We keep getting asked by hospital and university labs for a 50 ml conical centrifuge tube with a screw cap: single use, delivered sterile. They collect a sample in it, read the level, spin it, look at the pellet and throw the tube away. Plan on 10 million a year, at no more than 10 US cents each, bagged. Keep it under 16 g empty, because at that volume we pay for every gram.

It has to fit what labs already own: blocks with 29.8 mm holes, racks with holes up to 31 mm at 36 mm pitch, and centrifuge adapters with a 70 degree conical seat that carries the tube by its cone. Decapper chucks take caps 34 to 35.5 mm across, and nothing may be longer than 118 mm with the cap on. They spin at up to 800 x g, full to 50 ml, with samples up to 1.2 g/ml. The level should read to within 2 ml from 5 to 50 ml, with the 50 ml line visible under the closed cap and at least 5 ml of air above it for mixing and freezing. It must be clear enough to see a small pellet.

Samples travel by air, so it has to stay tight at the carriers' 95 kPa pressure difference. It lives anywhere from a -20 °C freezer to a 50 °C van, and gets wiped with 70% ethanol or dilute bleach. People wear gloves: no more than two and a half turns to open, no more than 0.4 N m to break it loose, and it should survive someone cranking it shut at 1 N m. We're a plastics moulder with a clean room. Our presses run one material at a time, and we have nobody for hand assembly.

**Design reasoning**

**What the lab's equipment already fixes**

The 29.8 mm block limits the barrel, the 70° seat sets the cone, the decapper sets the cap diameter and 118 mm caps the length. I make the barrel 29.3 mm at its widest, which leaves 0.25 mm a side in the tightest block. The cap is 34.5 mm across, so centred neighbours at 36 mm pitch clear each other by 1.5 mm. In 31 mm holes each tube has 0.85 mm of play a side, so two caps can lean together and touch, which does no harm.

Capacity then sets the length. A 16 mm cone holds about 3 ml inside, and the bore above it holds 0.51 to 0.60 ml per mm. The 50 ml level comes out 101.4 mm above the tip. With the rim at 113 mm the brim volume is 57 ml, and a 2 mm cap top brings the length to 115 mm.

A skirt round the cone would let the tube stand on a bench. It would also foul the conical seat and add resin, and nobody has asked for a standing tube. The cone stays bare, with a small flat tip.

**Spinning loads the shoulder**

A full tube weighs about 74 g with the densest sample, so at 800 x g it presses on its seat with 0.074 × 800 × 9.81 = 580 N. The cone is backed by the adapter; the barrel is not. The worst place is the shoulder, under 85 mm of liquid: 1,200 × 800 × 9.81 × 0.085 = 0.80 MPa.

A 0.9 mm wall there would carry 0.80 × 13.0 / 0.9 = 11.6 MPa of hoop stress, before any bending where the cone meets the barrel. I want to stay under 14 MPa, a third of polystyrene's strength, so that leaves too little. A 1.15 mm wall brings it to 8.9 MPa. Keeping 1.15 mm all the way up would add about 1 g, or 10 tonnes of resin a year. The wall therefore thins steadily from 1.15 mm at the shoulder to 0.9 mm under the neck, as the pressure falls. A 3 mm blend inside the shoulder eases the bending.

**A clear resin that survives sterilising**

Sterile delivery of a sealed bag points to irradiation. Polystyrene takes it well, moulds glass-clear and is cheap. Clarified polypropylene is tougher and would allow faster spinning, but it is hazier, and a small pellet has to show. Polycarbonate is clear and tough but costs too much for a 10 cent tube. I choose medical polystyrene, but it is brittle, and a broken tube spills a patient's sample among sharp pieces. Before release, filled tubes must survive a fall from the bench and freezing, or the tube goes to a clarified polypropylene stabilised for irradiation, which costs clarity and means working out the walls again.

The cap needs the opposite: a resin that bends and springs back. That is HDPE, coloured blue.

**Sealing without a third piece**

A flat cap with a soft liner is the familiar answer, but our single-material presses can't mould the liner in, so it adds a piece and a fitting step. Pressing the bare rim on the ceiling is simpler, yet 95 kPa over the mouth lifts the cap with 0.095 × π × 14.12² = 60 N. With friction of 0.2, closing at 0.5 N m gives about 70 N of clamp, and HDPE relaxes. I don't trust that joint alone.

The cap therefore carries a thin ring-shaped lip that plugs the mouth. Its round bead is 0.35 mm larger across than the bore and presses a closed line 3.5 mm below the rim. Pressure in the tube can't undo it by lifting the cap slightly. The rim still meets the ceiling, as the stop and a second seal. The skirt lands on nothing, so it can't stop the cap early.

The lip is 0.65 mm thick at its root. If the neck didn't give at all, the bead would be squeezed by 0.35 / 28.0 = 1.25%, about the limit of what HDPE recovers from. The top is 2 mm thick because doming under pressure tips the lip inward, and stiffness goes with the cube of thickness: a 1.5 mm top would dome 2.4 times as far.

The bore is held to ±0.04 mm across and the bead to ±0.07 mm, so together they can take 0.11 mm off the squeeze. With twice that, the worst pair would only just touch in a freezer. This asks for close moulding, so the pin that forms the bore, and the part of the cap's core round the lip that forms the bead, are cut to their final size after trial shots have shown how far each resin shrinks.

**A thread for gloves and for stripping**

The thread is 31 × 3 mm, right-hand, one start, with two turns on the neck. About one turn is still engaged when the bead reaches the mouth, so the thread pulls the lip in. A 2 mm pitch over the same 6 mm would need three turns, over the limit. The lead angle is 1.8°, far below the friction angle of roughly 11°, so the cap doesn't back off.

Unscrewing cores would make a sharp thread, but they put a drive in every cavity and slow the cycle. I use rounded ridges with 35° flanks, so the warm cap can be pushed off its core. That stretches the skirt by up to 0.77 / 14.95 = 5.2%. The cap's thread is 1.5 turns long and ends 4 mm below the stiff top, where the skirt is free to stretch. Ninety upright ribs, 0.35 mm high, give gloves a grip and lie along the mould's pull.

**Moulding a deep, thin tube**

Both pieces are injection moulded in many-cavity tools. The tube fills from the middle of its tip, so the flow runs evenly round the long core pin and doesn't push it aside. The outside has 0.5° of draft and the bore 0.67°. Two splits form the neck and its thread; the sealing band is formed by the undivided pin, so no seam crosses it.

The cap fills from the middle of its top. Its core's centre pin draws first, which frees the lip to bend inward as the bead strips off. Both gates sit in dishes 0.3 mm deep, and a pad under the cap's dish keeps the top at 2 mm there.

**Marks at the true heights**

Nineteen marks run from 5 to 50 ml in steps of 2.5 ml, long and short in turn. Each height is worked out from the inside shape, because the bore tapers. They are moulded grooves with ink printed over them, so a print out of place shows against its groove. At 0.05 mm deep they are shallower than the barrel's 0.07 mm a side of shrinkage, so the tube clears the ridges in its cavity once the pin is drawn. Numerals and a writing patch are ink only, and none of the ink is in the model yet.

**From press to bag**

Nothing is bought in except resin, colour, ink and bags. Mould both pieces in the clean room and let them finish shrinking. Print and cure the tube, set the cap on from above, and screw it home by machine. Leak-test samples, then bag, seal and irradiate.

**Check against the brief**

- Fit: met. Barrel 29.3 mm, and 29.6 mm on the 0.5 mm of neck that shows under the cap, which still passes a 29.8 mm hole; cone 70°, cap 34.5 mm, length 115 mm.
- Mass: met, about 14 g.
- Spinning at 800 x g: to be tested. Hoop stress is 8.9 MPa; with bending I estimate up to 11 MPa. I intend to rate the tube at 1,000 x g, where the estimate is 13.8 MPa, close to my limit. Faster work needs another resin.
- Reading: met by geometry, as 2 ml is at least 3.3 mm of height; filled samples will confirm it. The 50 ml line sits 1.1 mm below the cap.
- Air space: met, about 6.7 ml with the lip in the mouth.
- Clarity: to be tested with small pellets.
- Sterile delivery: not shown yet; the radiation dose has to be validated on bagged tubes, and the bag's seal tested.
- Turns: met, 2.1.
- Opening torque: to be tested; I estimate 0.28 N m after closing at 0.5 N m, once the cap has relaxed. Opened straight away it misses the 0.4 N m limit by my sum: 0.22 N m of lip drag and 0.24 N m from the clamp make 0.46 N m. A lip that drags less wouldn't cure this, as the same closing torque would then clamp harder. The capping machine and the instructions for use must therefore call for 0.4 N m, which brings the sum to about 0.37 N m.
- Closing at 1 N m: to be tested, up to 1.3 N m for margin. With friction of 0.2, 1 N m pulls at most about 140 N, or 3 MPa on the thread flanks.
- Tight at 95 kPa: to be tested, above all in the cold, which is the weak spot. Cooling from 23 to -20 °C costs the bead about 0.13 mm, since HDPE shrinks more than polystyrene. With both mouldings at their worst tolerance, 0.35 - 0.13 - 0.11 = 0.11 mm of squeeze is left. The rim seal can't stand in for it: the lip's drag takes 0.22 N m of the closing torque, which even at 0.5 N m leaves about 40 N of clamp against 60 N of lift. Trial mouldings must show that every cavity holds the tolerances. Lip set eats into the squeeze too, so a leak test at -20 °C, on tubes first kept shut at 50 °C, must confirm it.
- Warmth at 50 °C and wiping: to be tested, up to 60 °C for margin, mainly for lip set and for ethanol crazing the stretched neck.
- Cost: not costed; resin, tools, press time, printing, irradiation and bags have to be added up against the 10 cents, at 10 million a year. Two pieces, no liner, cheap resins, the thinning wall and a stripped cap all serve it.

design.py (build123d, millimetres) builds the pieces and their assembly, and ends with product, the parts list, where each made piece names the folder of its shop programs. Its other words: bodies: what moves as one, the first standing still; joints: a tree, each at 0 in the pose drawn; holds_by: the pair that keeps a setting, or hand, or load; stops: copies that meet at the end of a range; order: each copy with the way it comes from, and how far; show: about six seconds of the product at work; stands: false if it is held, hung or bolted down; comes_out: pulls right out; tube: a soft hose that may be pinched shut; yearly: how many are made in a year; spec: the ratings, loads, sizes and flows of such a product; lead: screwed in along its way.

FILE: design.py
"""50 ml conical centrifuge tube with a plug-seal screw cap."""
from math import pi, radians, tan

from build123d import *


LENGTH = 115  # tube 50
DRAFT, CAP_DRAFT = tan(radians(0.5)), tan(radians(1))

# Tube: z = 0 at the tip
BARREL_R = 29.3 / 2  # tube 50, for holes of 29.8 to 31
CONE_H, CONE_ANGLE = 16, 35  # for the 70 degree seat of tube 50, whose nominal cone is 15 high
CONE_WALL, TOP_WALL = 1.15, 0.9  # the barrel thickens toward the cone, where the pressure of spinning is highest
FLOOR, TIP_EDGE, FLOOR_BLEND = 1.5, 1, 0.5
KNEE_BLEND = 3  # inside, between barrel and cone
NECK_Z, NECK_R = 102, 29.6 / 2
MOUTH_LEAD = 0.5

MARKS_ML = [5 + 2.5 * i for i in range(19)]
TICK_AT, TICK_LONG, TICK_SHORT = 45, 48, 21  # degrees round the barrel
TICK_R, TICK_DEPTH = 0.2, 0.05  # round-bottomed, and shallower than the 0.07 by which the barrel shrinks off its cavity

# Cap: z = 0 at its ceiling, which seats on the rim
CAP_R, CAP_H = 34.5 / 2, 12.5  # tube 50: 34 to 35.5 across, about 13 high
CROWN_EDGE, FLANGE_H = 1, 1.1
RIBS, RIB_R, RIB_H, RIB_START = 90, 0.55, 0.35, 1.9
CAP_TOP, CAP_FILLET = 2, 0.3  # stiff enough that pressure doesn't tip the lip off the bore
LIP_H, LIP_T, BEAD_H = 4.2, 0.65, 1.4  # the plug lip, its root, and the round bead at its end
LIP_PRESS, LIP_RELIEF = 0.35 / 2, 0.05  # a side: the bead over the bore, the waist under it

PITCH, NECK_TURNS, CAP_TURNS = 3, 2, 1.5  # the cap's ends short of the stiff top, so that the skirt can stretch
THREAD_H, THREAD_PLAY, CREST_R, ROOT_SINK = 0.7, 0.15, 0.25, 0.3
FLANK, BACKLASH = 35, 0.5  # degrees from radial, a ramp on which the cap strips off its core; mm along the axis
THREAD_START, RUN_OUT = 2.5, 15  # mm below the rim; degrees in which each end fades

# Gate of both pieces: at the bottom of a shallow dish, so that its scar stays below the face
GATE_R, WELL_R, WELL_H = 0.5, 1.5, 0.3  # on the cap

RIM_Z = LENGTH - CAP_TOP
SKIRT_Z = CAP_TOP - CAP_H
BEAD_DOWN = LIP_H - BEAD_H / 2
THREAD_END = THREAD_START + NECK_TURNS * PITCH
PITCH_R = NECK_R + (THREAD_H + THREAD_PLAY) / 2
CONE = tan(radians(CONE_ANGLE))
KNEE_Z = CONE_H + CONE_WALL * tan(radians(CONE_ANGLE / 2))  # where the bore meets the inner cone
BORE_DRAFT = DRAFT + (CONE_WALL - TOP_WALL) / (NECK_Z - KNEE_Z)


def outer_r(z):
    return BARREL_R - (NECK_Z - z) * DRAFT


def bore_r(z):
    return BARREL_R - TOP_WALL - (NECK_Z - z) * BORE_DRAFT


def skirt_r(z):
    return CAP_R - RIB_H - (z - SKIRT_Z) * CAP_DRAFT


def skirt_bore_r(z):
    return NECK_R + THREAD_H + THREAD_PLAY - (z + THREAD_END / 2) * CAP_DRAFT


TIP_R = outer_r(CONE_H) - CONE_H * CONE
FLOOR_R = bore_r(KNEE_Z) - (KNEE_Z - FLOOR) * CONE
MOUTH_R = bore_r(RIM_Z - MOUTH_LEAD) + MOUTH_LEAD / 2
SEAL_R = bore_r(RIM_Z - BEAD_DOWN)
LIP_R = SEAL_R - LIP_RELIEF  # on both sides of the bead
LIP_BORE_R = SEAL_R - LIP_T + LIP_H * CAP_DRAFT  # at its end


def level(ml):
    """Height to which so many millilitres fill the tube."""
    knee_r = bore_r(KNEE_Z)
    in_cone = pi * (knee_r**3 - FLOOR_R**3) / (3 * CONE)
    r = (knee_r**3 + 3 * BORE_DRAFT * (1000 * ml - in_cone) / pi) ** (1 / 3)
    return KNEE_Z + (r - knee_r) / BORE_DRAFT


def gate_well(z, inward):
    """Half section of the gate's dish in the face at z, from the axis outward."""
    floor = z + inward * WELL_H
    return [(0, floor), (WELL_R / 2, floor), (WELL_R, z)]


def corners(section, z):
    """Corners of a half section at height z, outside the gate."""
    return section.vertices().filter_by(lambda v: abs(v.Y - z) < 1e-3 and v.X > WELL_R + WELL_H)


def tooth(size):
    """Section of the thread, pointing to +x; its load flank passes through the origin."""
    root, width = (THREAD_H + THREAD_PLAY) / 2 + ROOT_SINK, (PITCH - BACKLASH) / 2
    base, height = width + 2 * root * tan(radians(FLANK)), ROOT_SINK + THREAD_H
    with BuildSketch() as section:
        with Locations((size * height / 2 - root, width / 2)):
            Trapezoid(size * base, size * height, 90 - FLANK, rotation=-90)
        fillet(section.vertices().group_by(Axis.X)[-1], size * CREST_R)
    return section.face()


def thread(z, turns, inside):
    """The ridge on the neck or inside the cap, rising from z. The two bear on their load flanks when the cap is shut."""
    def station(angle):
        return Pos(Z=z + PITCH * angle / 360) * Rot(Z=angle) * Pos(X=PITCH_R) * Rot(90, 0, 180 * inside)

    with BuildPart() as ridge:
        for start in range(0, round(360 * turns), 180):
            helix = Edge.make_helix(PITCH, PITCH / 2, PITCH_R, center=(0, 0, z + PITCH * start / 360))
            sweep(station(start) * tooth(1), Rot(Z=start) * helix, is_frenet=True)
        for end, run in ((0, -RUN_OUT), (360 * turns, RUN_OUT)):
            loft([station(end) * tooth(1), station(end + run) * tooth(0.2)], ruled=True)
    return ridge.part


def tick(ml):
    """The groove of one mark, round at both ends: a long one every 5 ml and a short one between."""
    arc, z = TICK_SHORT if ml % 5 else TICK_LONG, level(ml)
    r, start = outer_r(z) + TICK_R - TICK_DEPTH, TICK_AT - arc / 2
    with BuildPart() as groove:
        with BuildSketch(Plane.XZ.rotated((0, 0, start))):
            with Locations((r, z)):
                Circle(TICK_R)
        revolve(axis=Axis.Z, revolution_arc=arc)
        fillet(groove.faces().filter_by(GeomType.PLANE).edges(), 0.8 * TICK_R)
    return groove.part


def make_tube():
    lead_z = RIM_Z - MOUTH_LEAD
    with BuildPart() as tube:
        with BuildSketch(Plane.XZ) as section:
            Polygon(
                *gate_well(0, 1), (TIP_R, 0), (outer_r(CONE_H), CONE_H),  # tip and cone
                (BARREL_R, NECK_Z), (NECK_R, NECK_Z), (NECK_R, RIM_Z),  # barrel, step and neck
                (MOUTH_R, RIM_Z), (bore_r(lead_z), lead_z),  # rim and lead-in
                (bore_r(KNEE_Z), KNEE_Z), (FLOOR_R, FLOOR), (0, FLOOR),  # inside
                align=None,
            )
            fillet(corners(section, 0), TIP_EDGE)
            fillet(corners(section, FLOOR), FLOOR_BLEND)
            fillet(corners(section, KNEE_Z), KNEE_BLEND)
        revolve(axis=Axis.Z)
        add(thread(RIM_Z - THREAD_END, NECK_TURNS, inside=False))
        add([tick(ml) for ml in MARKS_ML], mode=Mode.SUBTRACT)
    return tube.part


def make_cap():
    flange_z, rib_length = SKIRT_Z + FLANGE_H, CAP_H - FLANGE_H - RIB_START
    bead = [(LIP_R, BEAD_H - LIP_H), (SEAL_R + LIP_PRESS, -BEAD_DOWN), (LIP_R, -LIP_H)]
    with BuildPart() as cap:
        with BuildSketch(Plane.XZ) as section:
            with BuildLine():
                Polyline(
                    bead[-1], (LIP_BORE_R, -LIP_H), (SEAL_R - LIP_T, 0),  # inside of the plug lip
                    (3 * WELL_R, 0), (WELL_R, -WELL_H), (0, -WELL_H),  # pad that keeps the top's thickness at the gate
                    *gate_well(CAP_TOP, -1), (skirt_r(CAP_TOP), CAP_TOP),  # top
                    (skirt_r(flange_z + RIB_H), flange_z + RIB_H),  # skirt
                    (CAP_R - FLANGE_H * DRAFT, flange_z), (CAP_R, SKIRT_Z),  # flange
                    (skirt_bore_r(SKIRT_Z), SKIRT_Z), (skirt_bore_r(0), 0), (SEAL_R, 0), bead[0],  # bore and seat
                )
                ThreePointArc(bead)
            make_face()
            fillet(corners(section, CAP_TOP), CROWN_EDGE)
            fillet(corners(section, 0), CAP_FILLET)
        revolve(axis=Axis.Z)
        add(thread(-THREAD_END, CAP_TURNS, inside=True))

        # Grip ribs, which run down into the flange
        with Locations((0, 0, flange_z + rib_length / 2)):
            with PolarLocations(skirt_r(flange_z) + RIB_H - RIB_R, RIBS):
                Cone(RIB_R, RIB_R - rib_length * CAP_DRAFT, rib_length)
    return cap.part


if __name__ == "__main__":
    assembly = Compound(children=[
        Location((0, 0, 0)) * make_tube(),  # Tube-1
        Location((0, 0, RIM_Z)) * make_cap(),  # Cap-1
    ])

# Cap angles from shut: the bead reaches the mouth's lead-in, leaves the mouth, and the threads part
LIP_IN, LIP_OUT = 360 * (BEAD_DOWN - MOUTH_LEAD) / PITCH, 360 * BEAD_DOWN / PITCH
OPEN = 360 * NECK_TURNS + 2 * RUN_OUT
LAG = 360 * BACKLASH / PITCH  # on opening, the lip holds the cap down until the back flanks meet
BY_CAP = {"grip": "Cap-1", "at": [CAP_R, 0, LENGTH - CAP_H / 2], "source": "worked"}
TURN_CAP = {**BY_CAP, "joint": "cap", "hold": "Tube-1", "by": [["Cap-1", "Tube-1"]]}
IN_HOLE = {**BY_CAP, "mate": "tube 50 hole"}

product = {
    "name": "50 ml conical centrifuge tube with screw cap",
    "yearly": 10_000_000,
    "pieces": {
        "Tube": {"folder": "tube", "material": "PS medical", "finish": "clear"},
        "Cap": {"folder": "cap", "material": "HDPE", "finish": "#04468a plastic"},
    },
    "bodies": {"tube": ["Tube-1"], "cap": ["Cap-1"]},
    # The lip's bead is drawn unbent, into the bore. Past OPEN the cap lifts straight off, which has no joint
    "joints": [{"name": "cap", "type": "screw", "on": "tube", "moves": "cap", "at": [0, 0, RIM_Z], "axis": [0, 0, 1],
                "pitch": PITCH, "range": [0, OPEN], "comes_out": True, "holds_by": ["Cap-1", "Tube-1"]}],
    "stops": [{"joint": "cap", "at": 0, "between": ["Cap-1", "Tube-1"]}],
    # The cap is set on straight and screwed for the last two turns only
    "order": [{"put": ["Tube-1"]}, {"put": ["Cap-1"], "from": [0, 0, 1], "travel": 15, "lead": PITCH, "at": [0, 0, RIM_Z]}],
    "show": [{"move": {"cap": OPEN}, "seconds": 3}, {"move": {"cap": 0}, "seconds": 3}],
    "stands": False,
    "spec": {
        "size": [2 * CAP_R, 2 * CAP_R, LENGTH], "grams": 14,
        "mates": [["Tube-1", "tube 50"]],
        "wetted": ["Tube-1", "Cap-1"], "meets": ["water", "ethanol", "bleach"],  # 70% ethanol and dilute bleach, as wipes
        "range_c": [-20, 60], "bar": 0.95, "rcf": 1000,
        "loads": [{"in": "Tube-1", "bar": 0.95}, {"joint": "cap", "newton_metres": 1.3}],
        # The lip's drag is worked out. The hand sets the closing torque; opening takes about half once the cap has relaxed
        "acts": [
            {**IN_HOLE, "act": "tube from hole", "from": 0, "to": 100, "by": ["weight"], "curve": [[0, 0.14], [100, 0.14]]},
            {**TURN_CAP, "act": "screw cap open", "from": 0, "to": OPEN,
             "curve": [[0, 280], [5, 220], [LAG, 220], [LIP_IN + LAG, 150], [LIP_OUT + LAG, 15], [OPEN, 5]]},
            {**TURN_CAP, "act": "screw cap close", "from": OPEN, "to": 0,
             "curve": [[OPEN, 5], [LIP_OUT, 15], [LIP_IN, 150], [5, 220], [0, 500]]},
            {**IN_HOLE, "act": "tube into rotor", "from": 100, "to": 0, "by": ["weight"], "curve": [[100, -0.14], [0, -0.14]]},
        ],
    },
}
